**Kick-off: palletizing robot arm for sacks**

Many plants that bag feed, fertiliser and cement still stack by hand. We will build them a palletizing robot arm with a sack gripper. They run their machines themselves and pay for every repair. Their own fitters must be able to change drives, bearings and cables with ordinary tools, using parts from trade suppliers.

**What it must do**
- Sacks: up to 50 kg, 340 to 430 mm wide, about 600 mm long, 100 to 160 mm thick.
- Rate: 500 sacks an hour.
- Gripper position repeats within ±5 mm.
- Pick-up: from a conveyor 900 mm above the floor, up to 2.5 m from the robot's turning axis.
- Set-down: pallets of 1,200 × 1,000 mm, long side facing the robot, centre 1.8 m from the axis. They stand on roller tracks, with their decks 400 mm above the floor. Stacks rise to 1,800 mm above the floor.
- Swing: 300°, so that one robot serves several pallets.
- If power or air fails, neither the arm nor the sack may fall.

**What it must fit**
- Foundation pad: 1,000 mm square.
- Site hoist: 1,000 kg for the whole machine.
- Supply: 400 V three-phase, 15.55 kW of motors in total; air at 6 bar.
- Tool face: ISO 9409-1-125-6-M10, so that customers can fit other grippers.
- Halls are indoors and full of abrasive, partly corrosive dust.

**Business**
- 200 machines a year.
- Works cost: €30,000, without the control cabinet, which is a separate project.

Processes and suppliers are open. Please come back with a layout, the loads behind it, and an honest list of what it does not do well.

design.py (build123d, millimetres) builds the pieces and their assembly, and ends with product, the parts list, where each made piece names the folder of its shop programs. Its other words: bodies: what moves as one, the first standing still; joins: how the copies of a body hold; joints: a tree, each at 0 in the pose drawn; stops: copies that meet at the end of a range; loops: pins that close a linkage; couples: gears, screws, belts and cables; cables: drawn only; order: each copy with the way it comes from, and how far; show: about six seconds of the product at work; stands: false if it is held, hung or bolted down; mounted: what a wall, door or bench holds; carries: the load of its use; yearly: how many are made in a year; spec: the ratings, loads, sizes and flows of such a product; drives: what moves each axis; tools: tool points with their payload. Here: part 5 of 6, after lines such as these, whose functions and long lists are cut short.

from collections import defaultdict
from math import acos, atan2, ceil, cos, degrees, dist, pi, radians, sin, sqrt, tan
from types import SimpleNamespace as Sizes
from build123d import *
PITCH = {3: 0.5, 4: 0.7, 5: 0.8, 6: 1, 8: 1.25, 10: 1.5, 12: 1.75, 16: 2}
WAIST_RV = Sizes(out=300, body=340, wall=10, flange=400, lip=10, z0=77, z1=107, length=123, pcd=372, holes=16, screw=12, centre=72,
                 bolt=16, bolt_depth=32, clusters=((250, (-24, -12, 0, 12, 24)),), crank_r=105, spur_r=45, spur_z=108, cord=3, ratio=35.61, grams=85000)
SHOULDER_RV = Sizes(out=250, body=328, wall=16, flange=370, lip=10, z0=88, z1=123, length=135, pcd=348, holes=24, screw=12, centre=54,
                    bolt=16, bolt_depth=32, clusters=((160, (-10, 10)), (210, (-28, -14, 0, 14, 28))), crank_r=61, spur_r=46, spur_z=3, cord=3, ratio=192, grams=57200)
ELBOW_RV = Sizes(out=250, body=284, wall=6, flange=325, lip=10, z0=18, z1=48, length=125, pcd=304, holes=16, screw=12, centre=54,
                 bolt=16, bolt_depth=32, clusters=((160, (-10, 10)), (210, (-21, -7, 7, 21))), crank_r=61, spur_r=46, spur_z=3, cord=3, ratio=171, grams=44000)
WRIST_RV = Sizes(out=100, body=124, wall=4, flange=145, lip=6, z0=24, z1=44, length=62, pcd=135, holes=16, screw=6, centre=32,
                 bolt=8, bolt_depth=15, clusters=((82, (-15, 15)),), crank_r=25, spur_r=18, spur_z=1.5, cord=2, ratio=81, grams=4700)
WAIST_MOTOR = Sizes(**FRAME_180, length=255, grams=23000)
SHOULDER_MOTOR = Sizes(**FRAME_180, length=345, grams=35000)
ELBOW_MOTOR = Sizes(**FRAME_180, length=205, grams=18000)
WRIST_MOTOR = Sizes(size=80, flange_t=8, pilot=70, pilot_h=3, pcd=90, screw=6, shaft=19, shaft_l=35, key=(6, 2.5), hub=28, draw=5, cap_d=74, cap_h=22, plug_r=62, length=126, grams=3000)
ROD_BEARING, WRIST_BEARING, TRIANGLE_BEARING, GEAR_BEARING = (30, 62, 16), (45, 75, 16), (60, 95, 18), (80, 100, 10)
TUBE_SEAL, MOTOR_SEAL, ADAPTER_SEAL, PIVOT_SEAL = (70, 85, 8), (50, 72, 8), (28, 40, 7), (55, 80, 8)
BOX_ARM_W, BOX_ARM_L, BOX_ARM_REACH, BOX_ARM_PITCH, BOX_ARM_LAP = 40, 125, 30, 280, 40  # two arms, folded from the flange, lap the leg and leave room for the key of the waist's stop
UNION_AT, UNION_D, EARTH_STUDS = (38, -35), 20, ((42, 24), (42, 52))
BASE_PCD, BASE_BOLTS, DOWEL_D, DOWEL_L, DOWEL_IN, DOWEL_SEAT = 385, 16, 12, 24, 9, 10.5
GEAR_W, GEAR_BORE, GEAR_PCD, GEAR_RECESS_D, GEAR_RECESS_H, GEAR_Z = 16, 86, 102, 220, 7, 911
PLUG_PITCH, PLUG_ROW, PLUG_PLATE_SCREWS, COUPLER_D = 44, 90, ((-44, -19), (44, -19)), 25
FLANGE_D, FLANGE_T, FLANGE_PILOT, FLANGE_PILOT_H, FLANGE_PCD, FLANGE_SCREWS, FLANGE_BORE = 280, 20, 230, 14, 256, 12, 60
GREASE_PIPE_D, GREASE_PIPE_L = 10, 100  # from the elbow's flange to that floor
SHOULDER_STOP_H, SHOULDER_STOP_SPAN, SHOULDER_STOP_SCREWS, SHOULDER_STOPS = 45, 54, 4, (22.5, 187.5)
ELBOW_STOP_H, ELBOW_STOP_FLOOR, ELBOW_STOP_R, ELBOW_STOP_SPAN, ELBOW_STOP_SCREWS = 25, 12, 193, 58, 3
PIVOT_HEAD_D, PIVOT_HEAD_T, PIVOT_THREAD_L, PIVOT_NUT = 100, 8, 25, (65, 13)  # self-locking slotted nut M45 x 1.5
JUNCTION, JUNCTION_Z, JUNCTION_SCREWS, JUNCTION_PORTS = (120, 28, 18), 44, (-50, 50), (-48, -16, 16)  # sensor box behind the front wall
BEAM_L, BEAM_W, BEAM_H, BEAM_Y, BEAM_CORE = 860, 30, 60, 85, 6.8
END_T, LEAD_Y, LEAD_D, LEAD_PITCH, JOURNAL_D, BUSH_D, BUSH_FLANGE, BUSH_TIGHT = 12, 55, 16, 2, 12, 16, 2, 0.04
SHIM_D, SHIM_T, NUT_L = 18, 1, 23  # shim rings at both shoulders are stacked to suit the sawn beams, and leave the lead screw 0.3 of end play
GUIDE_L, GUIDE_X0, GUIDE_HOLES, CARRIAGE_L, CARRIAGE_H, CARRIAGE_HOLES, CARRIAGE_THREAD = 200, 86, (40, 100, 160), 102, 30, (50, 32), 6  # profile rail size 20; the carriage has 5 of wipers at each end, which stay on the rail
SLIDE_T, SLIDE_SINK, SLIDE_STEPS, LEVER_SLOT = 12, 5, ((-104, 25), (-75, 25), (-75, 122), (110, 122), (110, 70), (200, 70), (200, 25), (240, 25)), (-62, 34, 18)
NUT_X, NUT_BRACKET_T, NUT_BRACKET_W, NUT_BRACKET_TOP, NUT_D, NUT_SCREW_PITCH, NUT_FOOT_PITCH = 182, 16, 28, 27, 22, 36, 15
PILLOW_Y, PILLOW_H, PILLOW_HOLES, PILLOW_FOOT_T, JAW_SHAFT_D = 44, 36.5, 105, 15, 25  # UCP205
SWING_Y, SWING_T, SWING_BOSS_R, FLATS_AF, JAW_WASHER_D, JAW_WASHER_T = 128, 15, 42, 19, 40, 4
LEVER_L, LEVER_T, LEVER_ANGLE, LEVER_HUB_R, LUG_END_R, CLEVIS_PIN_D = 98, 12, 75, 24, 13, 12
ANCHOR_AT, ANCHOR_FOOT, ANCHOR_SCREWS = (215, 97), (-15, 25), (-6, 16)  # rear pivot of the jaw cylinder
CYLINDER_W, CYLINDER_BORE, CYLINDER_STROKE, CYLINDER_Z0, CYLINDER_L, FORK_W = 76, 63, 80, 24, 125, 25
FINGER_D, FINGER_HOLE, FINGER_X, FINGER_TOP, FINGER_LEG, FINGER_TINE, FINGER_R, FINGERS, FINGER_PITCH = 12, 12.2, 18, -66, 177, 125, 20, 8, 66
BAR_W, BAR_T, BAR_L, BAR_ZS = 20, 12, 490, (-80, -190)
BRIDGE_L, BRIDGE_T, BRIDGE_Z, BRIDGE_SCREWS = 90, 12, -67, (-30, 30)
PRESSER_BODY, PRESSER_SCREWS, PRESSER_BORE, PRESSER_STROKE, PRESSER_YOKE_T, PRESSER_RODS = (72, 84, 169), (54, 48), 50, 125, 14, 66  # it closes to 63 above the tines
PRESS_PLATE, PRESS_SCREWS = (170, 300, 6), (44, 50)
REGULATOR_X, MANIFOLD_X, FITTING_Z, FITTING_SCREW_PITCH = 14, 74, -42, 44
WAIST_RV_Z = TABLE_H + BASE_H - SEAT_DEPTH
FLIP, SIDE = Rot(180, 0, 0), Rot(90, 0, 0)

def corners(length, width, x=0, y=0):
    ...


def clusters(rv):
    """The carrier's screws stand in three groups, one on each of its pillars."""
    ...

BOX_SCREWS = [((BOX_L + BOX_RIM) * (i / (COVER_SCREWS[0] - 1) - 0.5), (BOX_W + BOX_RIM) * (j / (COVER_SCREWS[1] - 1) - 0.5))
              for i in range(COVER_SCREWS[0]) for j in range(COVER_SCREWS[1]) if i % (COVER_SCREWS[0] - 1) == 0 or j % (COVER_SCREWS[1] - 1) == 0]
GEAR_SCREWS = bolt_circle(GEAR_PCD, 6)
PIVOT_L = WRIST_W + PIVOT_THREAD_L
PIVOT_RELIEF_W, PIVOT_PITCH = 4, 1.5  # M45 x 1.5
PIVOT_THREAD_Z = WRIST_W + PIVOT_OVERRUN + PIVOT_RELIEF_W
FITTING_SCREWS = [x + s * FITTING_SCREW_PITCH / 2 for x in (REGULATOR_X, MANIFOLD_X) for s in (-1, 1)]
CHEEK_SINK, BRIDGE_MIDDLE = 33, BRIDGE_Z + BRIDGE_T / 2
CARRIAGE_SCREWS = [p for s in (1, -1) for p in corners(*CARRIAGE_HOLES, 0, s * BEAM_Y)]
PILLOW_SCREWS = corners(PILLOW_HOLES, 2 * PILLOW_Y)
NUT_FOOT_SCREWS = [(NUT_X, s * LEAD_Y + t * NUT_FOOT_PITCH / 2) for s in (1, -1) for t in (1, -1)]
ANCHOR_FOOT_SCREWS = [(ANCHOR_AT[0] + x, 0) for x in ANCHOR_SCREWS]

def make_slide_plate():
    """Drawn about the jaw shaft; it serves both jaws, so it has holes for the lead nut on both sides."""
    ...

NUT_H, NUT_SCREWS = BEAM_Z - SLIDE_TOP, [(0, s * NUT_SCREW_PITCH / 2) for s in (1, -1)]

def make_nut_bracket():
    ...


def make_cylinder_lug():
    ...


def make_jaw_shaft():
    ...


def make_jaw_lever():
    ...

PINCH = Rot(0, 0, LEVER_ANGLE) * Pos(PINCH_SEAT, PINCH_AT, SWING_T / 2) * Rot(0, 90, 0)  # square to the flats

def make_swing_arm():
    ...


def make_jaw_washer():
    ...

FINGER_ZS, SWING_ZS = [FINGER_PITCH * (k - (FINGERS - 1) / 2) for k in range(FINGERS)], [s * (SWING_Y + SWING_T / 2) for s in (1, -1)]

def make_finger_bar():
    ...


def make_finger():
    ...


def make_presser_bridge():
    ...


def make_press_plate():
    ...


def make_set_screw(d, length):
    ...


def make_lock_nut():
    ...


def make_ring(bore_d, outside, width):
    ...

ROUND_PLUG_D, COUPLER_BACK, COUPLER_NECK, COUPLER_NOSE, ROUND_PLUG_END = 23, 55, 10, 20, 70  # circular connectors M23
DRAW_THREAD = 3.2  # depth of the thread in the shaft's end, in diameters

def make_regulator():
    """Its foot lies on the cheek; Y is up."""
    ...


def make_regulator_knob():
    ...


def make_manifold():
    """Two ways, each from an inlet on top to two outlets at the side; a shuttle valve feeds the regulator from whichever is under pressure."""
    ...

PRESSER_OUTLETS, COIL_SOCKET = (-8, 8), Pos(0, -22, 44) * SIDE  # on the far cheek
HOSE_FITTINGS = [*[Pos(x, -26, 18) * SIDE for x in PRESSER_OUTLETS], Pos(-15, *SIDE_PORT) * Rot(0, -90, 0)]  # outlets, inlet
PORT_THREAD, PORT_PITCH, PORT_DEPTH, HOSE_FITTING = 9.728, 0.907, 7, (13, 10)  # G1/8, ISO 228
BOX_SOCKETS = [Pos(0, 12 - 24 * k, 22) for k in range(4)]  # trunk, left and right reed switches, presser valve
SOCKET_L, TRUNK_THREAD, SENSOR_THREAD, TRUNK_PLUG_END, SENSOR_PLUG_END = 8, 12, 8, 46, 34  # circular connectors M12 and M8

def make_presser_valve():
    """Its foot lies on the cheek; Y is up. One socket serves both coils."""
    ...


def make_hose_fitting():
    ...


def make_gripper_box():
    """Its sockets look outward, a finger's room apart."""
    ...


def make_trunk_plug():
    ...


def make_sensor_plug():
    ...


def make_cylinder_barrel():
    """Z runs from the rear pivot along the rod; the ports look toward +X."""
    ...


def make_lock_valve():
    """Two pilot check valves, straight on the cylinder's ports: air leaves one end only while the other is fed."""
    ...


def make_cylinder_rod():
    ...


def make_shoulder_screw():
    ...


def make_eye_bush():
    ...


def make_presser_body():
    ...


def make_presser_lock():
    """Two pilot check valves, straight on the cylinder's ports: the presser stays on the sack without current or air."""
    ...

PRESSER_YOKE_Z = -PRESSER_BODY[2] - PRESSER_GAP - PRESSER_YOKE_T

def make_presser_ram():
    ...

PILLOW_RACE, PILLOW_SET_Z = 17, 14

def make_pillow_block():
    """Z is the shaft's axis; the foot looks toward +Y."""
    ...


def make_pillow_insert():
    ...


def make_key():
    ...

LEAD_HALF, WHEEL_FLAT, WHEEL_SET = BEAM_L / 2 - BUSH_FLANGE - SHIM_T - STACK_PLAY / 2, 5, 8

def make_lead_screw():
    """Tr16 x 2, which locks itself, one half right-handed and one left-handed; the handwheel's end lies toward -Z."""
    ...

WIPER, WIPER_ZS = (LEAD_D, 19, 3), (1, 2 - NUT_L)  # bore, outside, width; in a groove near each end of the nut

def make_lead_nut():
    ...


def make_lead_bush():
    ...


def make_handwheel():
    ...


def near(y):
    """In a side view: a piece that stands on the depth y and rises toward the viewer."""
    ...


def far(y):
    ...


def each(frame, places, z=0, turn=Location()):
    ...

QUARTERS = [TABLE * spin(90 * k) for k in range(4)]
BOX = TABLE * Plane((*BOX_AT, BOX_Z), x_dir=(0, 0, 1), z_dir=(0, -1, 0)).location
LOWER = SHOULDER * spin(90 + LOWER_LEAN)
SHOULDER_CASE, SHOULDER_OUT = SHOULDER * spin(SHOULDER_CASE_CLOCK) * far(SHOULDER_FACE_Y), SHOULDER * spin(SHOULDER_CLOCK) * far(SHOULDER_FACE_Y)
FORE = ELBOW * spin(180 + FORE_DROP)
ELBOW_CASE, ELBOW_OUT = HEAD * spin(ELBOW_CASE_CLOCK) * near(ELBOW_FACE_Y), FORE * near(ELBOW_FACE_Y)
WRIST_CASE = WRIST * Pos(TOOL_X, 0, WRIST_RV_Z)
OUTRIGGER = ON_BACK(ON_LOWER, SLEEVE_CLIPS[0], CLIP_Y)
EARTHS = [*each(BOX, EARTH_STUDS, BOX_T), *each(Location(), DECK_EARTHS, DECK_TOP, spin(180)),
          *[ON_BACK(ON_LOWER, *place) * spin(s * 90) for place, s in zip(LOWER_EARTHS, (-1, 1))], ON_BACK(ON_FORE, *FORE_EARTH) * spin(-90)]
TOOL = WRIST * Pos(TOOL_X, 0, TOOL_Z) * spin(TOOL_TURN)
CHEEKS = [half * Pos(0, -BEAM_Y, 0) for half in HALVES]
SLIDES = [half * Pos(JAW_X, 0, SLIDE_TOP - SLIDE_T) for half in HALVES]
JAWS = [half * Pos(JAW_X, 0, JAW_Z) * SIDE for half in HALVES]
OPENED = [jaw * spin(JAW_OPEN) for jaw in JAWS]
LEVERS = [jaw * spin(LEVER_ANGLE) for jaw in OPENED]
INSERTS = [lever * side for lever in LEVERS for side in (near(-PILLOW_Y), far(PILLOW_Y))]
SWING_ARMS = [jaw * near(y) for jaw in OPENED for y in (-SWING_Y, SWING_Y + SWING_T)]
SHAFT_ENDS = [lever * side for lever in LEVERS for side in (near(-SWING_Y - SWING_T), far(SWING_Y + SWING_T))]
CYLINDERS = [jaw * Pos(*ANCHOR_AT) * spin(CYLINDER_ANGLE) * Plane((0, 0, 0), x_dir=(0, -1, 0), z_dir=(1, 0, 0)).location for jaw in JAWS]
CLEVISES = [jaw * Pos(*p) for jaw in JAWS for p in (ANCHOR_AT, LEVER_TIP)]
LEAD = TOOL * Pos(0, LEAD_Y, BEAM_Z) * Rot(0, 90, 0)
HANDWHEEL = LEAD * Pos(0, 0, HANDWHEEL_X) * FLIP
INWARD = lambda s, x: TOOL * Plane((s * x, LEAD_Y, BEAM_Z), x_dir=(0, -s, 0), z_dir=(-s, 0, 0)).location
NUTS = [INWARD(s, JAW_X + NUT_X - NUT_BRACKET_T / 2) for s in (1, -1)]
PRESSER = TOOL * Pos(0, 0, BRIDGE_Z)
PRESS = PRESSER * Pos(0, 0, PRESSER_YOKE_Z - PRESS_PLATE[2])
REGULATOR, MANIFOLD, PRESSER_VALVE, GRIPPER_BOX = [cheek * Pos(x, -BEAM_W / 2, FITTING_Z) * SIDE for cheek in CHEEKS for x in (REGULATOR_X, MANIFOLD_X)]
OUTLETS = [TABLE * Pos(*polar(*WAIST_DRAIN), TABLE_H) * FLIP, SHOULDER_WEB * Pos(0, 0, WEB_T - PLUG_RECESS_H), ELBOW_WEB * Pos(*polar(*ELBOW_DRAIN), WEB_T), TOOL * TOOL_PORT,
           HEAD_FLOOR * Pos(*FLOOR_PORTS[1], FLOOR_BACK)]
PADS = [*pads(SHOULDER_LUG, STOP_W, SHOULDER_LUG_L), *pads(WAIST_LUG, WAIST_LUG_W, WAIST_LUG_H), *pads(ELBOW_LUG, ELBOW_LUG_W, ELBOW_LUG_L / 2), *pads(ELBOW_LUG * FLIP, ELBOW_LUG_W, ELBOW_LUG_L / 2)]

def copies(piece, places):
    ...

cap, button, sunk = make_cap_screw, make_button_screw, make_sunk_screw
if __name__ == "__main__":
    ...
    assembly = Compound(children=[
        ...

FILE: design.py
        *copies(make_lead_bush(), [INWARD(s, BEAM_L / 2) for s in (1, -1)]),  # Lead bush
        *copies(make_ring(JOURNAL_D, SHIM_D, SHIM_T), [INWARD(s, BEAM_L / 2 - BUSH_FLANGE) for s in (1, -1)]),  # Lead shim
        LEAD * make_lead_screw(),  # Lead screw-1
        *copies(make_ring(*WIPER), [nut * Pos(0, 0, z) for nut in NUTS for z in WIPER_ZS]),  # Lead wiper
        *copies(make_lead_nut(), NUTS),  # Lead nut
        *copies(make_nut_bracket(), [nut * Pos(0, 0, -NUT_BRACKET_T) for nut in NUTS]),  # Nut bracket
        *copies(cap(5, 20), [p for nut in NUTS for p in each(nut, NUT_SCREWS, 6)]),  # Lead nut screw
        HANDWHEEL * make_handwheel(),  # Handwheel-1
        HANDWHEEL * Pos(WHEEL_FLAT + 8, 0, WHEEL_SET) * Rot(0, 90, 0) * make_set_screw(6, 8),  # Handwheel set screw-1
        *copies(make_slide_plate(), SLIDES),  # Slide plate
        *copies(cap(5, 12), [p for slide in SLIDES for p in each(slide, CARRIAGE_SCREWS, SLIDE_SINK, FLIP)]),  # Carriage screw
        *copies(cap(6, 25), [*each(SLIDES[0], NUT_FOOT_SCREWS[:2], 0, FLIP), *each(SLIDES[1], NUT_FOOT_SCREWS[2:], 0, FLIP)]),  # Nut bracket screw
        *copies(make_cylinder_lug(), [jaw * Pos(*ANCHOR_AT) * near(LEVER_T / 2) for jaw in JAWS]),  # Cylinder lug
        *copies(cap(6, 25), [p for slide in SLIDES for p in each(slide, ANCHOR_FOOT_SCREWS, 0, FLIP)]),  # Lug screw
        *copies(make_cylinder_barrel(), CYLINDERS),  # Jaw cylinder
        *copies(make_lock_valve(), CYLINDERS),  # Lock valve
        *copies(make_cylinder_rod(), CYLINDERS),  # Jaw piston
        *copies(make_eye_bush(), [clevis * near(LEVER_T / 2) for clevis in CLEVISES]),  # Eye bush
        *copies(make_shoulder_screw(), [clevis * near(-FORK_W / 2) for clevis in CLEVISES]),  # Clevis screw
        *copies(make_lock_nut(), [clevis * far(FORK_W / 2) for clevis in CLEVISES]),  # Clevis nut
        *copies(make_pillow_block(), [jaw * near(y) for jaw in JAWS for y in (-PILLOW_Y, PILLOW_Y)]),  # Pillow block
        *copies(make_pillow_insert(), INSERTS),  # Pillow insert
        *copies(make_set_screw(6, 6), [insert * Pos(-JAW_SHAFT_D / 2 - 6, 0, PILLOW_SET_Z) * Rot(0, -90, 0) for insert in INSERTS]),  # Insert set screw
        *copies(button(10, 40), [p for slide in SLIDES for p in each(slide, PILLOW_SCREWS, SLIDE_T)]),  # Pillow screw
        *copies(make_lock_nut(), [p for slide in SLIDES for p in each(slide, PILLOW_SCREWS, -PILLOW_FOOT_T, FLIP)]),  # Pillow nut
        *copies(make_jaw_shaft(), LEVERS),  # Jaw shaft
        *copies(make_key(), LEVERS),  # Lever key
        *copies(make_jaw_lever(), [lever * near(LEVER_T / 2) for lever in LEVERS]),  # Jaw lever
        *copies(make_set_screw(6, 10), [lever * Pos(-JAW_SHAFT_D / 2 - 10, 0, 0) * Rot(0, -90, 0) for lever in LEVERS]),  # Lever set screw
        *copies(make_swing_arm(), SWING_ARMS),  # Swing arm
        *copies(cap(6, 35), [arm * PINCH for arm in SWING_ARMS]),  # Pinch screw
        *copies(make_jaw_washer(), SHAFT_ENDS),  # Jaw washer
        *copies(cap(8, 20), [end * Pos(0, 0, JAW_WASHER_T) for end in SHAFT_ENDS]),  # Jaw screw
        *copies(make_finger_bar(), [jaw * Pos(FINGER_X, z, 0) for jaw in OPENED for z in BAR_ZS]),  # Finger bar
        *copies(button(6, 35), [jaw * Pos(FINGER_X - BAR_W / 2, z, y) * Rot(0, -90, 0) for jaw in OPENED for z in BAR_ZS for y in SWING_ZS]),  # Bar screw
        *copies(make_finger(), [jaw * Pos(FINGER_X, FINGER_TOP, y) for jaw in OPENED for y in FINGER_ZS]),  # Finger
        PRESSER * make_presser_bridge(),  # Presser bridge-1
        *copies(cap(6, 35), [cheek * Pos(x, 7 - BEAM_W / 2, BRIDGE_MIDDLE) * SIDE for cheek in CHEEKS for x in BRIDGE_SCREWS]),  # Bridge screw
        PRESSER * make_presser_body(),  # Presser cylinder-1
        PRESSER * make_presser_lock(),  # Presser lock valve-1
        PRESSER * make_presser_ram(),  # Presser ram-1
        *copies(cap(8, 25), each(PRESSER, corners(*PRESSER_SCREWS), BRIDGE_T)),  # Presser screw
        PRESS * make_press_plate(),  # Press plate-1
        *copies(sunk(6, 16), each(PRESS, corners(*PRESS_SCREWS), 0, FLIP)),  # Press plate screw

        REGULATOR * make_regulator(),  # Regulator-1
        REGULATOR * make_regulator_knob(),  # Regulator knob-1
        MANIFOLD * make_manifold(),  # Manifold-1
        PRESSER_VALVE * make_presser_valve(),  # Presser valve-1
        *copies(make_hose_fitting(), [PRESSER_VALVE * port for port in HOSE_FITTINGS]),  # Hose fitting
        GRIPPER_BOX * make_gripper_box(),  # Gripper box-1
        GRIPPER_BOX * BOX_SOCKETS[0] * make_trunk_plug(),  # Trunk plug-1
        *copies(make_sensor_plug(), [*[GRIPPER_BOX * socket for socket in BOX_SOCKETS[1:]], PRESSER_VALVE * COIL_SOCKET]),  # Sensor plug
        *copies(cap(5, 12), [cheek * Pos(x, -BEAM_W / 2 - 4, FITTING_Z) * SIDE for cheek in CHEEKS for x in FITTING_SCREWS]),  # Fitting screw
    ])


# ================================================================ product
YELLOW, BLACK, RED, BRIGHT = "#eda52f paint", "#25262a paint", "#d4485c paint", "aluminium"
S235, S355, C45, CRMO, ALU, INOX = "mild steel S235", "structural steel S355", "steel C45", "alloy steel 42CrMo4", "aluminium 6061-T6", "stainless steel 304"
MADE = {
    (S235, BLACK): ["Table top", "Table leg", "Leg diaphragm", "Table rail", "Low rail", "Table foot", "Box plate"],
    (S355, BLACK): ["Stop socket"],
    ("steel DC01", BLACK): ["Connector box", "Box partition", "Box cover", "Battery lid", "Plug plate"],
    ("rubber EPDM", "black rubber"): ["Box gasket", "Lid gasket"],
    ("steel DC01", YELLOW): ["Cable clamp"],
    (S355, "zinc steel"): ["Jaw lever", "Cylinder lug"],
    ("aluminium 5052-H32", BRIGHT): ["Valve bracket"],
    (S355, YELLOW): ["Base flange", "Waist stop", "Deck", "Deck frame", "Seat ring", "Drum", "Waist lug", "Upright", "Gusset", "Post shelf", "Rear post", "Harness bar",
                     "Motor pad", "Gland bracket", "Motor collar", "Pedestal side", "Pedestal back",
                     "Lower arm far side", "Lower arm near side", "Lower arm front", "Lower arm back", "Lower diaphragm",
                     "Shoulder barrel", "Shoulder web", "Shoulder lug", "Head barrel", "Head ring", "Face ring", "Head floor", "Outrigger",
                     "Forearm side", "Forearm bottom", "Forearm top", "Forearm nose", "Forearm diaphragm", "Forearm barrel", "Elbow web", "Elbow lug",
                     "Nose hub", "Triangle", "Triangle hub", "Rear rod", "Front rod", "Rod eye", "Wrist side", "Wrist floor", "Wrist front wall", "Wrist rear wall", "Wrist horn"],
    (S355, "blackened steel"): ["Shoulder stop", "Elbow stop"],
    (C45, YELLOW): ["Pin cap", "Pin washer", "Triangle washer"],
    (C45, "blackened steel"): ["Cable tube", "Pinion cap", "Triangle spacer", "Wrist spacer", "Seal ring", "Wrist washer", "Jaw shaft", "Jaw washer"],
    ("aluminium 7075-T6", "black anodised aluminium"): ["Tool flange"],
    (CRMO, "blackened steel"): ["Centre gear", "Waist pinion", "Stub shaft", "Rod pin"],
    (CRMO, YELLOW): ["Wrist shaft"],
    (ALU, YELLOW): ["Waist adapter", "Motor flange", "Elbow flange", "Wrist adapter"],
    (ALU, RED): ["Swing arm"],
    (ALU, BRIGHT): ["Mount plate", "Cheek", "End plate", "Slide plate", "Nut bracket", "Presser bridge", "Press plate"],
    ("aluminium 6063-T6", BRIGHT): ["Beam"],
    (INOX, "stainless steel"): ["Finger bar", "Finger"],
    ("FR4", "green plastic"): ["Battery board"],
}
STANDARD = {
    "ISO4762 M3x6": ["Board screw"], "ISO4762 M4x8": ["Socket screw"], "ISO4762 M4x22": ["Entry screw"], "ISO4762 M4x35": ["Valve screw"], "STUD M5x12": ["Earth stud"], "ISO4032 M5": ["Earth nut"],
    "ISO4762 M5x12": ["Fitting screw", "Carriage screw", "Box screw"], "ISO4762 M6x12": ["Plug plate screw"], "ISO4762 M6x65": ["Harness clamp screw"],
    "ISO4762 M5x16": ["Rail screw"], "ISO4762 M5x20": ["Lead nut screw"], "ISO4762 M5x8": ["Earth screw"], "ISO4762 M6x16": ["Valve bracket screw"],
    "ISO4762 M6x20": ["Gear screw", "Wrist motor screw"], "ISO4762 M6x25": ["Nut bracket screw", "Lug screw"], "ISO4762 M6x35": ["Bridge screw", "Pinch screw"], "ISO4762 M6x80": ["Wrist case screw"],
    "ISO4762 M8x20": ["Jaw screw"], "ISO4762 M8x25": ["Presser screw", "Cheek side screw"], "ISO4762 M8x30": ["End screw"],
    "ISO4762 M8x40": ["Tool flange screw"], "ISO4762 M8x45": ["Cheek screw"], "ISO4762 M10x30": ["Stub screw"], "ISO4762 M10x35": ["Flange screw"], "ISO4762 M10x40": ["Mount screw"],
    "ISO4762 M12x30": ["Waist stop screw"], "ISO4762 M12x35": ["Motor screw"], "ISO4762 M12x45": ["Waist case screw"], "ISO4762 M12x50": ["Elbow case screw"], "ISO4762 M12x55": ["Shoulder case screw"],
    "ISO4762 M12x60": ["Elbow stop screw"], "ISO4762 M12x70": ["Waist motor screw"], "ISO4762 M12x100": ["Shoulder stop screw"], "ISO4762 M16x55": ["Waist carrier screw", "Web screw"],
    "ISO4017 M16x30": ["Base bolt"], "ISO7380 M5x8": ["Clamp screw"], "ISO7380 M6x35": ["Bar screw"], "ISO7380 M10x40": ["Pillow screw"],
    "ISO10642 M6x16": ["Press plate screw"], "ISO10642 M8x25": ["Pin cap screw", "Pin washer screw"], "ISO10642 M8x35": ["Pinion screw"], "ISO10642 M10x30": ["Triangle screw"],
    "ISO4026 M6x6": ["Insert set screw"], "ISO4026 M6x8": ["Handwheel set screw"], "ISO4026 M6x10": ["Lever set screw"], "ISO7040 M10": ["Clevis nut", "Pillow nut"],
    "ISO2338 12x24": ["Base dowel"], "ISO2338 10x24": ["Tool dowel"], "ISO2338 6x16": ["Cheek dowel"], "STANDOFF M3x8": ["Standoff"], "CLINCH M4": ["Clinch nut"], "ISO7380 M4x8": ["Lid screw"], "ISO7380 M4x12": ["Junction screw"],
    "ISO4762 M8x110": ["Shoulder gear screw"], "ISO4762 M8x150": ["Elbow gear screw"], "ISO4762 M5x60": ["Wrist gear screw"],
}


def bought(name, material, finish, grams, **more):
    return {"bought": name, "material": material, "finish": finish, "grams": round(grams, 1), **more}


def thread(d, start, end, male=False, pitch=None):
    return {"male": male, "d": d, "pitch": pitch or PITCH[d], "from": list(start), "to": list(end)}


def holes(d, places, z0, z1):
    return [thread(d, (x, y, z0), (x, y, z1)) for x, y in places]


def fine(d, z0, z1, male=False, frame=Location(), pitch=1):
    return thread(d, (frame * Pos(0, 0, z0)).position, (frame * Pos(0, 0, z1)).position, male, pitch)


def coupler(kind):
    return bought(f"bulkhead coupler M23, IP67, keyed, {kind}", "brass", "nickel", 130, threads=[fine(COUPLER_D, 0, COUPLER_NECK, True, pitch=1.5), fine(ROUND_PLUG_D, COUPLER_NECK, COUPLER_NOSE, True)])


def round_plug(kind):
    return bought(f"plug M23, IP67, keyed, {kind}", "brass", "black plastic", 120, threads=[fine(ROUND_PLUG_D, COUPLER_NECK + 2, COUPLER_NOSE)])


def reducer_pieces(axis, rv, size):
    part = lambda share, finish="steel", material="steel", **more: bought(f"cycloidal reducer size {size}, {rv.ratio}:1", material, finish, share * rv.grams, **more)
    hollow, top = rv is WAIST_RV, GEAR_Z - WAIST_RV_Z
    case, carrier, bearing, disc, crank = (0.23, 0.454, 0.022, 0.1, 0.016) if hollow else (0.27, 0.33, 0.032, 0.125, 0.02)
    return {f"{axis} reducer case": part(case, "#55565c paint"),
            f"{axis} reducer carrier": part(carrier, threads=holes(rv.bolt, clusters(rv), 0, rv.bolt_depth)),
            f"{axis} main bearing": part(bearing), f"{axis} cycloid disc": part(disc), f"{axis} crankshaft": part(crank), f"{axis} output seal": part(0.004, "black rubber", "rubber NBR"),
            f"{axis} input gear": part(0.02, threads=holes(6, GEAR_SCREWS, top, top - 13) if hollow else [])}


def motor_pieces(axis, m, rating):
    part = lambda share, finish, material="steel", **more: bought(f"AC servo motor 400 V {rating} with 24 V brake, thermal protector and absolute encoder", material, finish, share * m.grams, **more)
    return {f"{axis} motor frame": part(0.24, "#2b2b30 paint", "aluminium"), f"{axis} motor stator": part(0.34, "copper"),
            f"{axis} motor rotor": part(0.27, "steel", threads=holes(m.draw, [(0, 0)], -m.shaft_l, DRAW_THREAD * m.draw - m.shaft_l)),
            f"{axis} motor bearing": part(0.015, "steel"), f"{axis} brake": part(0.11, "blackened steel"), f"{axis} encoder": part(0.01, "black plastic", "aluminium")}


def bearing_pieces(outer, inner, name, grams):
    return {outer: bought(name, "steel", "steel", 0.6 * grams), inner: bought(name, "steel", "steel", 0.4 * grams)}


def seal(size, grams):
    return bought("lip seal {} x {} x {}".format(*size), "rubber NBR", "black rubber", grams)


def o_ring(size, grams):
    return bought(f"O-ring {size}", "rubber NBR", "black rubber", grams)


def circlip(size, grams):
    return bought(f"circlip DIN 472 {size[1]}", "spring steel", "blackened steel", grams, flexible=True)


VALVE, GUIDED = "5/3 solenoid valve G1/4, centre exhausted, two coils 24 V 3 W", "guided air cylinder 50 x 125 with twin pilot check valve"
CYLINDER = "compact air cylinder 63 x 80 with clevises, twin pilot check valve, flow controls and 24 V reed sensors"
SPLIT_ENTRY, POWER_POLES, SIGNAL_POLES = "split cable entry frame 16B, IP65, with eight slit grommets", "4 poles 30 A and 4 poles 7 A", "12 poles 7 A"
GUIDE, LEAD_SET, PILLOW, REDUCING = "rustproof profile rail size 20 x 200 with carriage and end wipers", "rustproof lead screw Tr16 x 2, left and right hand, with two nuts and their wipers", "pillow block bearing UCP205", "air pressure regulator G1/4 with gauge"
PIECES = {
    **{name: {"folder": name.lower().replace(" ", "_"), "material": material, "finish": finish} for (material, finish), names in MADE.items() for name in names},
    **{name: {"bought": size} for size, names in STANDARD.items() for name in names},
    **reducer_pieces("Waist", WAIST_RV, "320CA"), **reducer_pieces("Shoulder", SHOULDER_RV, "500"), **reducer_pieces("Elbow", ELBOW_RV, "320E"), **reducer_pieces("Wrist", WRIST_RV, "20E"),
    **motor_pieces("Waist", WAIST_MOTOR, "4.4 kW 28.4 N m"), **motor_pieces("Shoulder", SHOULDER_MOTOR, "7.5 kW 48 N m"),
    **motor_pieces("Elbow", ELBOW_MOTOR, "2.9 kW 18.6 N m"), **motor_pieces("Wrist", WRIST_MOTOR, "750 W 2.39 N m"),
    **bearing_pieces("Rod bearing outer", "Rod bearing inner", "ball bearing 6206-2RS C3", 200),
    **bearing_pieces("Pivot bearing outer", "Pivot bearing inner", "angular-contact ball bearing 7009", 240),
    **bearing_pieces("Triangle bearing outer", "Triangle bearing inner", "sealed angular-contact ball bearing 7012-2RS", 420),
    **bearing_pieces("Gear bearing outer", "Gear bearing inner", "ball bearing 6816", 150),
    "Tube seal": seal(TUBE_SEAL, 40), "Motor seal": seal(MOTOR_SEAL, 28), "Adapter seal": seal(ADAPTER_SEAL, 8), "Pivot seal": seal(PIVOT_SEAL, 28),
    "Flange seal": o_ring("224 x 3", 6), "Floor seal": o_ring("283 x 3", 8), "Tube ring": o_ring("66 x 3", 2), "Waist case seal": o_ring("330 x 3", 9), "Shoulder case seal": o_ring("320 x 3", 9),
    "Elbow case seal": o_ring("275 x 3", 8), "Wrist case seal": o_ring("119 x 2", 1.5),
    "Eye circlip": circlip(ROD_BEARING, 12), "Pivot circlip": circlip(WRIST_BEARING, 19), "Triangle circlip": circlip(TRIANGLE_BEARING, 30),
    "Wrist nut": bought("self-locking slotted nut M45 x 1.5", "steel", "zinc steel", 140, threads=[thread(WRIST_BEARING[0], (0, 0, 0), (0, 0, PIVOT_NUT[1]), pitch=PIVOT_PITCH)]),
    "Grease nipple": bought("grease nipple DIN 71412 M8", "steel", "zinc steel", 6, threads=[thread(8, (0, 0, 0), (0, 0, -6), True)]),
    "Grease plug": bought("screw plug M8 with sealing ring", "steel", "zinc steel", 6, threads=[thread(8, (0, 0, 0), (0, 0, -8), True)]),
    "Stop pad": bought("polyurethane pad 25 x 40 x 12", "TPU", "black rubber", 14),
    "Power socket": bought("heavy-duty modular socket 24B, IP65: 6 poles 70 A, 3 poles 40 A, 12 poles 16 A and earth", "aluminium", "grey paint", 380),
    "Signal socket": bought("heavy-duty socket 24B, IP65, 46 poles 10 A", "aluminium", "grey paint", 310),
    "Entry frame": bought(SPLIT_ENTRY, "PA6", "black plastic", 50), "Entry bar": bought(SPLIT_ENTRY, "PA6", "black plastic", 20), "Entry insert": bought(SPLIT_ENTRY, "rubber EPDM", "black rubber", 45),
    "Harness clamp": bought("half of a split clamp DIN 3015-1, size 5, bore 42, with elastomer lining", "PP", "black plastic", 35),
    "Sleeve clip": bought("rubber-lined P-clip DIN 3016, 24 x 15", "steel", "black rubber", 14),
    "Power coupler": coupler(POWER_POLES), "Signal coupler": coupler(SIGNAL_POLES), "Power plug": round_plug(POWER_POLES), "Signal plug": round_plug(SIGNAL_POLES),
    "Coupler nut": bought("lock nut M25 x 1.5", "brass", "nickel", 9, threads=[fine(COUPLER_D, 0, 4, pitch=1.5)]),
    "Trunk plug": bought("moulded plug M12, keyed, 8 poles", "TPU", "black plastic", 15, threads=[fine(TRUNK_THREAD, 2, SOCKET_L)]),
    "Sensor plug": bought("moulded plug M8, keyed, 4 poles", "TPU", "black plastic", 7, threads=[fine(SENSOR_THREAD, 2, SOCKET_L)]),
    "Grease pipe": bought("grease nipple extension M8, 100 long", "steel", "zinc steel", 50, threads=[thread(8, (0, 0, 0), (0, 0, -6), True), *holes(8, [(0, 0)], GREASE_PIPE_L, GREASE_PIPE_L - 8)]),
    "Grommet": bought("grommet 4 x 9", "rubber EPDM", "black rubber", 0.5),
    "Air union": bought("bulkhead push-in union 10", "brass", "nickel", 60, threads=[thread(UNION_D, (0, 0, 0), (0, 0, -22), True, 1)]),
    "Earth lug": bought("ring terminal M5, 6 mm2", "copper", "tin", 4), "Earth lock washer": bought("toothed lock washer DIN 6798 A 5.3", "steel", "zinc steel", 0.3),
    "Union nut": bought("thin nut M20 x 1", "brass", "nickel", 9, threads=[thread(UNION_D, (0, 0, 0), (0, 0, 6), pitch=1)]),
    "Valve body": bought(VALVE, "aluminium", BRIGHT, 190), "Valve coil": bought(VALVE, "PA6", "black plastic", 90), "Valve plug": bought(VALVE, "PA6", "#e8622d plastic", 25),
    "Junction box": bought("sensor and actuator box, 24 V, 2 ways M12 and a trunk plug", "PA6", "black plastic", 90, threads=holes(4, [(x, 0) for x in JUNCTION_SCREWS], 0, 10)),
    "Regulator": bought(REDUCING, "aluminium", "#a08a7c paint", 210), "Regulator knob": bought(REDUCING, "ABS", "black plastic", 12),
    "Manifold": bought("push-in distributor, 2 ways of 3 ports, with shuttle valve", "aluminium", "#77736c paint", 80),
    "Presser valve": bought("5/3 solenoid valve G1/8, centre exhausted, two coils 24 V 1 W", "aluminium", "black plastic", 140,
                            threads=[*[fine(PORT_THREAD, 0, -PORT_DEPTH, False, port, PORT_PITCH) for port in HOSE_FITTINGS], fine(SENSOR_THREAD, 0, SOCKET_L, True, COIL_SOCKET)]),
    "Hose fitting": bought("push-in fitting G1/8 for a hose of 6", "brass", "nickel", 8, threads=[fine(PORT_THREAD, 0, 2 - PORT_DEPTH, True, pitch=PORT_PITCH)]),
    "Gripper box": bought("sensor and actuator box, 24 V, 3 ways M8 and a trunk plug M12", "PA6", "black plastic", 70,
                          threads=[fine(SENSOR_THREAD if k else TRUNK_THREAD, 0, SOCKET_L, True, socket) for k, socket in enumerate(BOX_SOCKETS)]),
    "Jaw cylinder": bought(CYLINDER, "aluminium", BRIGHT, 1270), "Jaw piston": bought(CYLINDER, "steel", "chrome", 550), "Lock valve": bought(CYLINDER, "aluminium", BRIGHT, 130),
    "Presser cylinder": bought(GUIDED, "aluminium", BRIGHT, 2400, threads=holes(8, corners(*PRESSER_SCREWS), 0, -18)), "Presser lock valve": bought(GUIDED, "aluminium", BRIGHT, 120),
    "Presser ram": bought(GUIDED, "steel", "zinc steel", 1800, threads=holes(6, corners(*PRESS_SCREWS), PRESSER_YOKE_Z, PRESSER_YOKE_Z + PRESSER_YOKE_T)),
    "Guide rail": bought(GUIDE, "stainless steel", "stainless steel", 444), "Carriage": bought(GUIDE, "stainless steel", "stainless steel", 410, threads=holes(5, corners(*CARRIAGE_HOLES), CARRIAGE_H, CARRIAGE_H - CARRIAGE_THREAD)),
    "Slot nut M5": bought("slot nut 8, M5", "steel", "zinc steel", 13, threads=holes(5, [(0, 0)], -0.4, -8.4)),
    "Slot nut M8": bought("slot nut 8, M8", "steel", "zinc steel", 11, threads=holes(8, [(0, 0)], -0.4, -8.4)),
    "Lead screw": bought(LEAD_SET, "stainless steel", "stainless steel", 1200), "Lead nut": bought(LEAD_SET, "phosphor bronze", "brass", 85),
    "Lead wiper": bought(LEAD_SET, "TPU", "black rubber", 0.3),
    "Lead bush": bought("flanged bronze bush 12 x 16 x 14", "sintered bronze", "brass", 12),
    "Lead shim": bought("shim rings DIN 988 12 x 18, stacked to suit from 0.1 to 2", "steel", "steel", 1.1),
    "Handwheel": bought("handwheel 80 with handle", "bakelite", "black plastic", 110, threads=[thread(6, (13, 0, WHEEL_SET), (JOURNAL_D / 2, 0, WHEEL_SET))]),
    "Pillow block": bought(PILLOW, "cast iron", "#33373d paint", 610),
    "Pillow insert": bought(PILLOW, "steel", "steel", 190, threads=[thread(6, (-PILLOW_RACE, 0, PILLOW_SET_Z), (-JAW_SHAFT_D / 2, 0, PILLOW_SET_Z))]),
    "Clevis screw": bought("hardened and ground shoulder screw 12 x 25, M10", "steel", "blackened steel", 45, threads=[thread(10, (0, 0, -FORK_W), (0, 0, -FORK_W - 16), True)]),
    "Eye bush": bought("dry bush ISO 3547, PTFE-lined, 12 x 14 x 12", "steel", "tin", 4),
    "Lever key": bought("parallel key DIN 6885 A 8 x 7 x 28", "steel", "steel", 11),
}
PIECES["Wrist shaft"]["threads"] = [thread(WRIST_BEARING[0], (0, 0, PIVOT_THREAD_Z), (0, 0, PIVOT_L), True, PIVOT_PITCH)]
for name in ("Base bolt", "Web screw", "Pin cap screw"):  # their heads are painted over
    PIECES[name]["finish"] = YELLOW

# ---------------------------------------------------------------- bodies and order of assembly
# Every screw and set screw is set with threadlocker. The faces of carriers, webs, tool flange, waist adapter and pinion cap, the heads of
# the screws through them and the threads of the shoulder's flange screws get liquid sealant. No join names either
BODIES, JOINS = defaultdict(list, table=[]), []


def on(body, name, first=1, last=None):
    """Names the copies first to last of a piece, and enters them in their body."""
    names = [f"{name}-{k}" for k in range(first, (last or first) + 1)]
    BODIES[body] += names
    return names


def axis_of(frame, way=(0, 0, 1)):
    return [round(v, 6) for v in ((frame * Pos(*way)).position - frame.position).normalized()]


def point(frame, x=0, y=0, z=0):
    return [round(v, 3) for v in (frame * Pos(x, y, z)).position]


def put(names, way=None, travel=60):
    return {"put": names, "from": list(way), "travel": travel} if way else {"put": names}


def joined(names, how, *others):
    JOINS.extend([name, other, how] for name in names for other in others)
    return names


def weld(names, *others):
    return joined(names, "weld", *others)


def pressed(names, other):
    return joined(names, "press", other)


def aside(name, steps, way, travel):
    """Built on the bench, then brought in."""
    return [{"group": name, "steps": steps}, put(["@" + name], way, travel)]


def reducer(axis, case, out, rotor):
    return (on(case, f"{axis} reducer case") + on(case, f"{axis} main bearing", 1, 2) + on(case, f"{axis} output seal") + on(out, f"{axis} reducer carrier")
            + on(out, f"{axis} cycloid disc", 1, 2) + on(out, f"{axis} crankshaft", 1, 3) + on(rotor, f"{axis} input gear"))


def sealed_reducer(axis, case, out, rotor, frame, way, travel):
    return aside(f"{axis.lower()} reducer", [put(reducer(axis, case, out, rotor)), put(on(case, f"{axis} case seal"), axis_of(frame), 90)], way, travel)


def motor(axis, body):
    return (on(body, f"{axis} motor frame") + on(body, f"{axis} motor stator") + on(body, f"{axis} motor bearing", 1, 2) + on(body, f"{axis} brake") + on(body, f"{axis} encoder")
            + on(f"{axis.lower()} rotor", f"{axis} motor rotor"))


def bearing(outer, inner, k, housing, seat_body, shaft, shaft_body):
    return pressed(on(seat_body, outer, k), housing) + pressed(on(shaft_body, inner, k), shaft)


def back(way):
    return [-v for v in way]


UP, DOWN, NEAR, FAR = (0, 0, 1), (0, 0, -1), (0, -1, 0), (0, 1, 0)
X, Y = (1, 0, 0), (0, 1, 0)
ALONG_LOWER, ALONG_FORE, ALONG_BEAM, ACROSS_BEAM = axis_of(LOWER, X), axis_of(FORE, X), axis_of(TOOL, X), axis_of(TOOL, Y)


def earth_steps(body, k, fastener, n, travel=30):
    way = axis_of(EARTHS[k - 1])
    return [put(on(body, name, number), way, travel) for name, number in (("Earth lug", k), ("Earth lock washer", k), (fastener, n))]


def table_steps():
    t, legs, inward, outward, shell = "table", [f"Table leg-{k}" for k in (1, 2, 3, 4)], axis_of(BOX), back(axis_of(BOX)), "Connector box-1"
    posts = [step for k in (1, 2, 3, 4) for step in aside(f"leg {k}", [put(on(t, "Table leg", k)), put(weld(on(t, "Leg diaphragm", k), legs[k - 1]), UP, 100)], DOWN, 60)]
    rails = [put(weld(on(t, name, k + 1), legs[k], legs[(k + 1) % 4], *others), axis_of(QUARTERS[k], Y), 150) for name, others in (("Table rail", ["Table top-1"]), ("Low rail", [])) for k in range(4)]
    weld(legs, "Table top-1")
    weld(["Box plate-1"], legs[0])
    lid = [put(on(t, "Battery lid")), put(pressed(on(t, "Standoff", 1, 4), "Battery lid-1"), outward, 15), put(on(t, "Battery board"), inward, 20), put(on(t, "Board screw", 1, 4), inward, 20),
           put(joined(on(t, "Lid gasket"), "glue", "Battery lid-1"), inward, 30)]
    box = [put(on(t, "Connector box")), put(pressed(on(t, "Clinch nut", 1, 12), shell), inward, 110), {"put": pressed(on(t, "Clinch nut", 13, 16), shell), "path": [[0, 0, 10], [80 * v for v in inward]]},
           put(pressed(on(t, "Earth stud", 1, 2), shell), outward, 20), put(weld(on(t, "Box partition"), shell), inward, 110), put(weld(on(t, "Box plate"), shell), inward, BOX_ARM_L + 10)]
    cover = [put(on(t, "Box cover")), put(joined(on(t, "Box gasket"), "glue", "Box cover-1"), outward, 20)]
    return [put(on(t, "Table top")), *posts, *rails, *[put(weld(on(t, "Table foot", k), legs[k - 1]), axis_of(QUARTERS[k - 1], X), 200) for k in (1, 2, 3, 4)],
            put(weld(on(t, "Stop socket"), "Table top-1", "Table rail-1", "Table rail-4"), DOWN, 100), *aside("connector box", box, outward, 220),
            *earth_steps(t, 1, "Earth nut", 1, 110), *earth_steps(t, 2, "Earth nut", 2, 110), put(joined(on(t, "Grommet"), "snap", "Box partition-1"), UP, 10),
            put(on(t, "Power socket") + on(t, "Signal socket"), outward, 30), put(on(t, "Socket screw", 1, 8), outward, 40), put(on(t, "Air union", 1), outward, 30), put(on(t, "Union nut", 1), inward, 110),
            put(on(t, "Entry frame") + on(t, "Entry bar") + on(t, "Entry insert"), DOWN, 30), put(on(t, "Entry screw", 1, 4), DOWN, 40),
            *aside("battery", lid, outward, 50), put(on(t, "Lid screw", 1, 4), outward, 40),
            *aside("box cover", cover, inward, 30), put(on(t, "Earth lock washer", len(EARTHS) + 1, len(EARTHS) + 2), inward, 20), put(on(t, "Box screw", 1, len(BOX_SCREWS)), inward, 30),
            put(on(t, "Waist stop"), UP, 100), put(on(t, "Waist stop screw"), DOWN, 40)]


def waist_steps():
    t, w, collar, sides = "table", "turntable", "Motor collar-1", ("Pedestal side-1", "Pedestal side-2")
    gears = [put(reducer("Waist", w, t, "centre gear")), put(on(w, "Waist case seal"), UP, 90), put(on("centre gear", "Centre gear"), UP, 70), put(on("centre gear", "Gear screw", 1, 6), UP, 70),
             put(on(w, "Gear bearing outer") + pressed(on("centre gear", "Gear bearing inner"), "Waist input gear-1"), UP, 50)]
    turntable = [put(on(w, "Deck frame")), put(weld(on(w, "Seat ring"), "Deck frame-1"), DOWN), put(weld(on(w, "Deck"), "Deck frame-1"), UP), put(weld(on(w, "Drum"), "Deck frame-1"), DOWN),
                 put(weld(on(w, "Waist lug"), "Deck-1", "Deck frame-1"), DOWN, 140), put(weld(on(w, "Gland bracket"), "Deck-1"), UP), put(weld(on(w, "Motor pad") + on(w, "Upright"), "Deck-1"), UP),
                 put(weld(on(w, "Face ring", 1), "Upright-1"), FAR), put(weld(on(w, "Motor collar"), "Upright-1"), FAR, 200), put(weld(on(w, "Gusset"), "Deck-1", "Upright-1"), FAR, 200),
                 put(weld(on(w, "Pedestal side", 1, 2), "Deck-1", "Upright-1", collar), FAR, 200), put(weld(on(w, "Pedestal back"), "Deck-1", collar, *sides), FAR, 100),
                 put(weld(on(w, "Post shelf"), "Upright-1"), UP), put(weld(on(w, "Rear post"), "Post shelf-1"), UP), put(weld(on(w, "Harness bar"), "Upright-1"), NEAR, 320),
                 *pad_steps(w, 3, "Waist lug-1"), put(on(w, "Grease nipple", 1), UP, 20), put(pressed(on(w, "Tube seal"), "Deck-1"), DOWN, 180),
                 *aside("waist reducer", gears, DOWN, 180), put(on(w, "Waist case screw", 1, WAIST_RV.holes), DOWN, 130)]
    drive = [put(motor("Waist", w)), *aside("waist adapter", [put(on(w, "Waist adapter")), put(pressed(on(w, "Motor seal", 1), "Waist adapter-1"), DOWN, 30)], DOWN, 90),
             put(on("waist rotor", "Waist pinion"), DOWN, 100), put(on("waist rotor", "Pinion cap"), DOWN, 20), put(on("waist rotor", "Pinion screw"), DOWN, 40)]
    return [
        put(pressed(on(t, "Base dowel", 1, 2), "Table top-1"), UP, 30), put(on(t, "Base flange"), UP), put(on(t, "Base bolt", 1, BASE_BOLTS), UP), put(on(t, "Grease plug", 1), DOWN, 30),
        put(on(t, "Cable tube"), UP, 30), put(on(t, "Tube ring"), UP, 190), *aside("turntable", turntable, UP, 200), put(on(t, "Waist carrier screw", 1, len(clusters(WAIST_RV))), DOWN, 70),
        *sealed_reducer("Shoulder", w, "lower arm", "shoulder rotor", SHOULDER_CASE, NEAR, 200), put(on(w, "Shoulder case screw", 1, SHOULDER_RV.holes - 2 * SHOULDER_STOP_SCREWS), NEAR, 110),
        put(on(w, "Shoulder stop", 1, 2), NEAR, 110), put(on(w, "Shoulder stop screw", 1, 2 * SHOULDER_STOP_SCREWS), NEAR, 110),
        {"group": "waist drive", "steps": drive}, {"put": ["@waist drive"], "path": [[0, 0, 110], [0, -300, 0]]},
        {"put": on(w, "Waist motor screw", 1, 4), "path": [[0, 0, 390], [0, -300, 0]]}, *harness_steps()]


def harness_steps():
    """The harness is fed up the cable tube with its plugs on, and clamped with the waist in the middle of its range."""
    w = "turntable"
    plate = [put(on(w, "Plug plate")), put(on(w, "Power coupler", 1, 2) + on(w, "Signal coupler", 1, 3), FAR, 40), put(on(w, "Coupler nut", 1, 5), NEAR, 30),
             put(on(w, "Air union", 2), NEAR, 40), put(on(w, "Union nut", 2), FAR, 30)]
    return [put(on(w, "Harness clamp", 1), NEAR, 300), put(on(w, "Harness clamp", 2), NEAR, 300), put(on(w, "Harness clamp screw", 1, 2), NEAR, 300),
            *earth_steps(w, 3, "Earth screw", 1), *earth_steps(w, 4, "Earth screw", 2), *aside("plug plate", plate, NEAR, 200), put(on(w, "Plug plate screw", 1, 2), UP, 30),
            put(on(w, "Power plug", 1, 2) + on(w, "Signal plug", 1, 3), NEAR, 30)]


def motor_steps(axis, k, body, way):
    return [put(on(body, "Flange screw", (k - 1) * FLANGE_SCREWS + 1, k * FLANGE_SCREWS), way, 120),
            put(motor(axis, body), way, 160), put(on(body, "Motor screw", 4 * k - 3, 4 * k), way, 100), put(on(f"{axis.lower()} rotor", f"{axis} gear screw"), back(way), 180)]


def pad_steps(body, first, lug, count=2):
    return [put(joined(on(body, "Stop pad", k), "glue", lug), axis_of(PADS[k - 1]), 20) for k in range(first, first + count)]


def shoulder_steps():
    w, a, sides, walls = "turntable", "lower arm", ("Lower arm far side-1", "Lower arm near side-1"), ("Lower arm front-1", "Lower arm back-1")
    barrel = [put(on(a, "Shoulder barrel")), put(weld(on(a, "Shoulder web"), "Shoulder barrel-1"), FAR)]
    flange = [put(on(w, "Motor flange")), put(pressed(on(w, "Motor seal", 2), "Motor flange-1"), NEAR, 30), put(on(w, "Flange seal"), NEAR, 30), put(on(w, "Grease nipple", 2), FAR, 20)]
    head = [put(on(a, "Head barrel")), put(weld(on(a, "Head ring"), "Head barrel-1"), FAR), put(weld(on(a, "Head floor"), "Head barrel-1"), NEAR, 100), put(weld(on(a, "Face ring", 2), "Head barrel-1"), NEAR)]
    weld(["Shoulder barrel-1"], *sides, *walls)
    weld(["Head barrel-1"], sides[1], *walls)
    weld(["Head ring-1"], sides[0], *walls)
    arm = [put(on(a, "Lower arm far side")), put(weld(on(a, "Lower arm front") + on(a, "Lower arm back"), sides[0]), NEAR),
           put(weld(on(a, "Lower diaphragm", 1, 3), sides[0], *walls), NEAR, 150), put(weld(on(a, "Lower arm near side"), *walls), NEAR),
           *aside("shoulder barrel", barrel, back(ALONG_LOWER), 100), *aside("head", head, ALONG_LOWER, 100), put(weld(on(a, "Shoulder lug"), sides[0]), FAR),
           put(weld(on(a, "Outrigger"), walls[1]), axis_of(OUTRIGGER), 30), *pad_steps(a, 1, "Shoulder lug-1"), put(on(a, "Grease plug", 2), NEAR, 200),
           put(pressed(on(a, "Motor seal", 3), "Head floor-1"), FAR, 110), put(on(a, "Floor seal"), FAR, 110), put(on(a, "Grease plug", 5), NEAR, 90)]
    return [*aside("shoulder flange", flange, FAR, 120), *motor_steps("Shoulder", 1, w, FAR), *aside("lower arm", arm, NEAR, 120), put(on(a, "Web screw", 1, 21), NEAR, 240)]


def elbow_steps():
    a, f, hub, sides, walls = "lower arm", "forearm", "Nose hub-1", ("Forearm side-1", "Forearm side-2"), ("Forearm bottom-1", "Forearm top-1")
    barrel = [put(on(f, "Forearm barrel")), put(weld(on(f, "Elbow web"), "Forearm barrel-1"), NEAR)]
    weld(["Forearm barrel-1"], *sides, *walls)
    arm = [put(on(f, "Forearm side", 1)), put(weld(on(f, "Forearm bottom") + on(f, "Forearm top"), sides[0]), NEAR), put(weld(on(f, "Forearm nose"), sides[0], *walls), NEAR, 120),
           put(weld(on(f, "Forearm diaphragm", 1, 3), sides[0], *walls), NEAR, 120), put(weld(on(f, "Forearm side", 2), *walls, "Forearm nose-1"), NEAR), put(weld(on(f, "Nose hub"), *sides), NEAR, 160),
           *aside("forearm barrel", barrel, back(ALONG_FORE), 100), put(weld(on(f, "Elbow lug"), *sides), NEAR, 180), *pad_steps(f, 5, "Elbow lug-1", 4), put(on(f, "Grease plug", 3), FAR, 130),
           put(joined(on(f, "Pivot circlip", 1), "snap", hub), NEAR), put(joined(on(f, "Pivot circlip", 2), "snap", hub), FAR),
           *[put(bearing("Pivot bearing outer", "Pivot bearing inner", k, hub, f, "Wrist shaft-1", "wrist"), FAR) for k in (3, 4)], put(on("wrist", "Wrist spacer"), NEAR, 130),
           *[put(bearing("Pivot bearing outer", "Pivot bearing inner", k, hub, f, "Wrist shaft-1", "wrist"), NEAR) for k in (1, 2)],
           *[step for k, way in ((1, NEAR), (2, FAR)) for step in (put(pressed(on(f, "Pivot seal", k), hub), way, 30), put(on("wrist", "Seal ring", k), way, 30))]]
    return [*sealed_reducer("Elbow", a, f, "elbow rotor", ELBOW_CASE, FAR, 200), put(on(a, "Elbow case screw", 1, ELBOW_RV.holes - 2 * ELBOW_STOP_SCREWS), FAR),
            put(on(a, "Elbow stop", 1, 2), FAR), put(on(a, "Elbow stop screw", 1, 2 * ELBOW_STOP_SCREWS), FAR, 70),
            put(on(a, "Elbow flange"), NEAR, 40), put(on(a, "Grease pipe"), NEAR, 120), put(on(a, "Grease nipple", 3), NEAR, 20), *motor_steps("Elbow", 2, a, NEAR),
            *aside("forearm", arm, FAR, 60), put(on(f, "Web screw", 22, 39), FAR, 170), put(on(f, "Stub shaft"), FAR, 120), put(on(f, "Stub screw", 1, 6), FAR, 210)]


def pin_steps(body, k):
    return [put(on(body, "Rod pin", k), FAR, 30), put(on(body, "Pin cap", k), NEAR, 20), put(on(body, "Pin cap screw", k), NEAR, 30)]


def triangle_steps():
    t, f, hub = "triangle", "forearm", "Triangle hub-1"
    seated = lambda k, way: put(bearing("Triangle bearing outer", "Triangle bearing inner", k, hub, t, "Stub shaft-1", f), way, 40)
    bench = [put(on(t, "Triangle")), put(weld(on(t, "Triangle hub"), "Triangle-1"), NEAR, 80), put(joined(on(t, "Triangle circlip", 1), "snap", hub), NEAR), put(joined(on(t, "Triangle circlip", 2), "snap", hub), FAR),
             seated(1, NEAR), put(on(f, "Triangle spacer"), FAR), seated(2, FAR), *pin_steps(t, 2), *pin_steps(t, 3)]
    return [*aside("triangle", bench, FAR, 90), put(on(f, "Triangle washer"), FAR, 20), put(on(f, "Triangle screw"), FAR, 40), *pin_steps("turntable", 1)]


def wrist_steps():
    w, t, floor, sides = "wrist", "tool", "Wrist floor-1", ("Wrist side-1", "Wrist side-2")
    adapter = [put(on(w, "Wrist adapter")), put(pressed(on(w, "Adapter seal"), "Wrist adapter-1"), DOWN, 40), put(on(w, "Grease nipple", 4), UP, 20)]
    flange = [put(on(t, "Tool flange")), put(on(t, "Grease plug", 4), axis_of(OUTLETS[3]), 40)]
    valve = on(w, "Valve body") + on(w, "Valve coil") + on(w, "Valve plug")
    bench = [put(on(w, "Wrist floor")), put(weld(on(w, "Wrist side", 1), floor), NEAR), put(weld(on(w, "Wrist side", 2), floor), FAR),
             put(weld(on(w, "Wrist front wall") + on(w, "Wrist rear wall"), floor, *sides), UP, 130), put(weld(on(w, "Wrist horn"), sides[1]), UP),
             *sealed_reducer("Wrist", w, t, "wrist rotor", WRIST_CASE, UP, 380), *aside("wrist adapter", adapter, UP, 340), put(on(w, "Wrist case screw", 1, WRIST_RV.holes), UP, 150),
             put(motor("Wrist", w), UP, 320), put(on(w, "Wrist motor screw", 1, 4), UP, 150), put(on("wrist rotor", "Wrist gear screw"), DOWN, 80), *pin_steps(w, 4),
             put(on(w, "Junction box"), UP, 140), put(on(w, "Junction screw", 1, 2), back(X), 30), *aside("tool flange", flange, DOWN, 20), put(on(t, "Tool flange screw", 1, 6), DOWN, 70),
             put(on(w, "Valve bracket"), back(X)), put(on(w, "Valve bracket screw", 1, 2), back(X), 100), put(valve, NEAR, 100), put(on(w, "Valve screw", 1, 2), NEAR, 100)]
    return [*aside("wrist", bench, back(X), 220), put(on(w, "Wrist shaft"), NEAR, 220), put(on(w, "Wrist washer"), FAR, 40), put(on(w, "Wrist nut"), FAR, 30)]


def rod_steps(body, first, pin_bodies, frame):
    name, along = body.capitalize(), axis_of(frame, X)
    bench = [put(on(body, name)), *[put(weld(on(body, "Rod eye", first + k), f"{name}-1"), way) for k, way in enumerate((back(along), along))]]
    after = []
    for k, pin_body in enumerate(pin_bodies, first):
        bench += [*[put(bearing("Rod bearing outer", "Rod bearing inner", n, f"Rod eye-{k}", body, f"Rod pin-{k}", pin_body), FAR) for n in (2 * k - 1, 2 * k)],
                  put(joined(on(body, "Eye circlip", k), "snap", f"Rod eye-{k}"), FAR, 30)]
        after += [put(on(pin_body, "Pin washer", k), FAR, 30), put(on(pin_body, "Pin washer screw", k), FAR, 40)]
    return [*aside(body, bench, FAR, 70), *after]

def jaw_steps(k, side):
    slide, jaw, two = f"{side} slide", f"{side} jaw", (2 * k - 1, 2 * k)
    front, opened = axis_of(JAWS[k - 1]), OPENED[k - 1]
    ways = dict(zip(two, (front, back(front))))
    comb = [put(on(jaw, "Finger bar", *two)), put(weld(on(jaw, "Finger", FINGERS * (k - 1) + 1, FINGERS * k), *[f"Finger bar-{n}" for n in two]), back(axis_of(opened, Y)), 150)]
    shaft = [put(on(jaw, "Jaw shaft", k)), put(on(jaw, "Lever key", k), axis_of(LEVERS[k - 1], X), 20), put(on(jaw, "Jaw lever", k), front, 160),
             put(pressed(on(jaw, "Eye bush", two[1]), f"Jaw lever-{k}"), front, 20), put(on(jaw, "Lever set screw", k), back(axis_of(LEVERS[k - 1], X)), 20),
             *[step for n, way in ways.items() for step in (put(on(slide, "Pillow block", n) + on(jaw, "Pillow insert", n), way, 130), put(on(jaw, "Insert set screw", n), back(axis_of(LEVERS[k - 1], X)), 60))]]
    bench = [put(on(slide, "Slide plate", k)), put(on(slide, "Cylinder lug", k), UP), put(pressed(on(slide, "Eye bush", two[0]), f"Cylinder lug-{k}"), front, 20), put(on(slide, "Lug screw", *two), DOWN, 40)]
    bench += [{"group": f"{side} shaft", "steps": shaft}, put([f"@{side} shaft"], back(axis_of(LEVERS[k - 1], X)), 110),
              put(on(slide, "Pillow screw", 4 * k - 3, 4 * k), UP), put(on(slide, "Pillow nut", 4 * k - 3, 4 * k), DOWN, 40),
              put(on(f"{side} cylinder", "Jaw cylinder", k) + on(f"{side} cylinder", "Lock valve", k) + on(f"{side} piston", "Jaw piston", k), UP, 80)]
    for n, body in zip(two, (f"{side} cylinder", f"{side} piston")):
        bench += [put(on(body, "Clevis screw", n), front), put(on(body, "Clevis nut", n), back(front), 30)]
    for n, way in ways.items():
        bench += [put(joined(on(jaw, "Swing arm", n), "clamp", f"Jaw shaft-{k}"), way, 30), put(on(jaw, "Jaw washer", n), way, 20), put(on(jaw, "Jaw screw", n), way, 30),
                  put(on(jaw, "Pinch screw", n), axis_of(LEVERS[k - 1], X), 60)]
    return [*aside(f"{side} jaw", bench, DOWN, 150), put(on(slide, "Carriage screw", 8 * k - 7, 8 * k) + on(slide, "Nut bracket screw", *two), DOWN, 40),
            *aside(f"{side} comb", comb, back(axis_of(opened, X)), 40), put(on(jaw, "Bar screw", 4 * k - 3, 4 * k), back(axis_of(opened, X)), 45)]
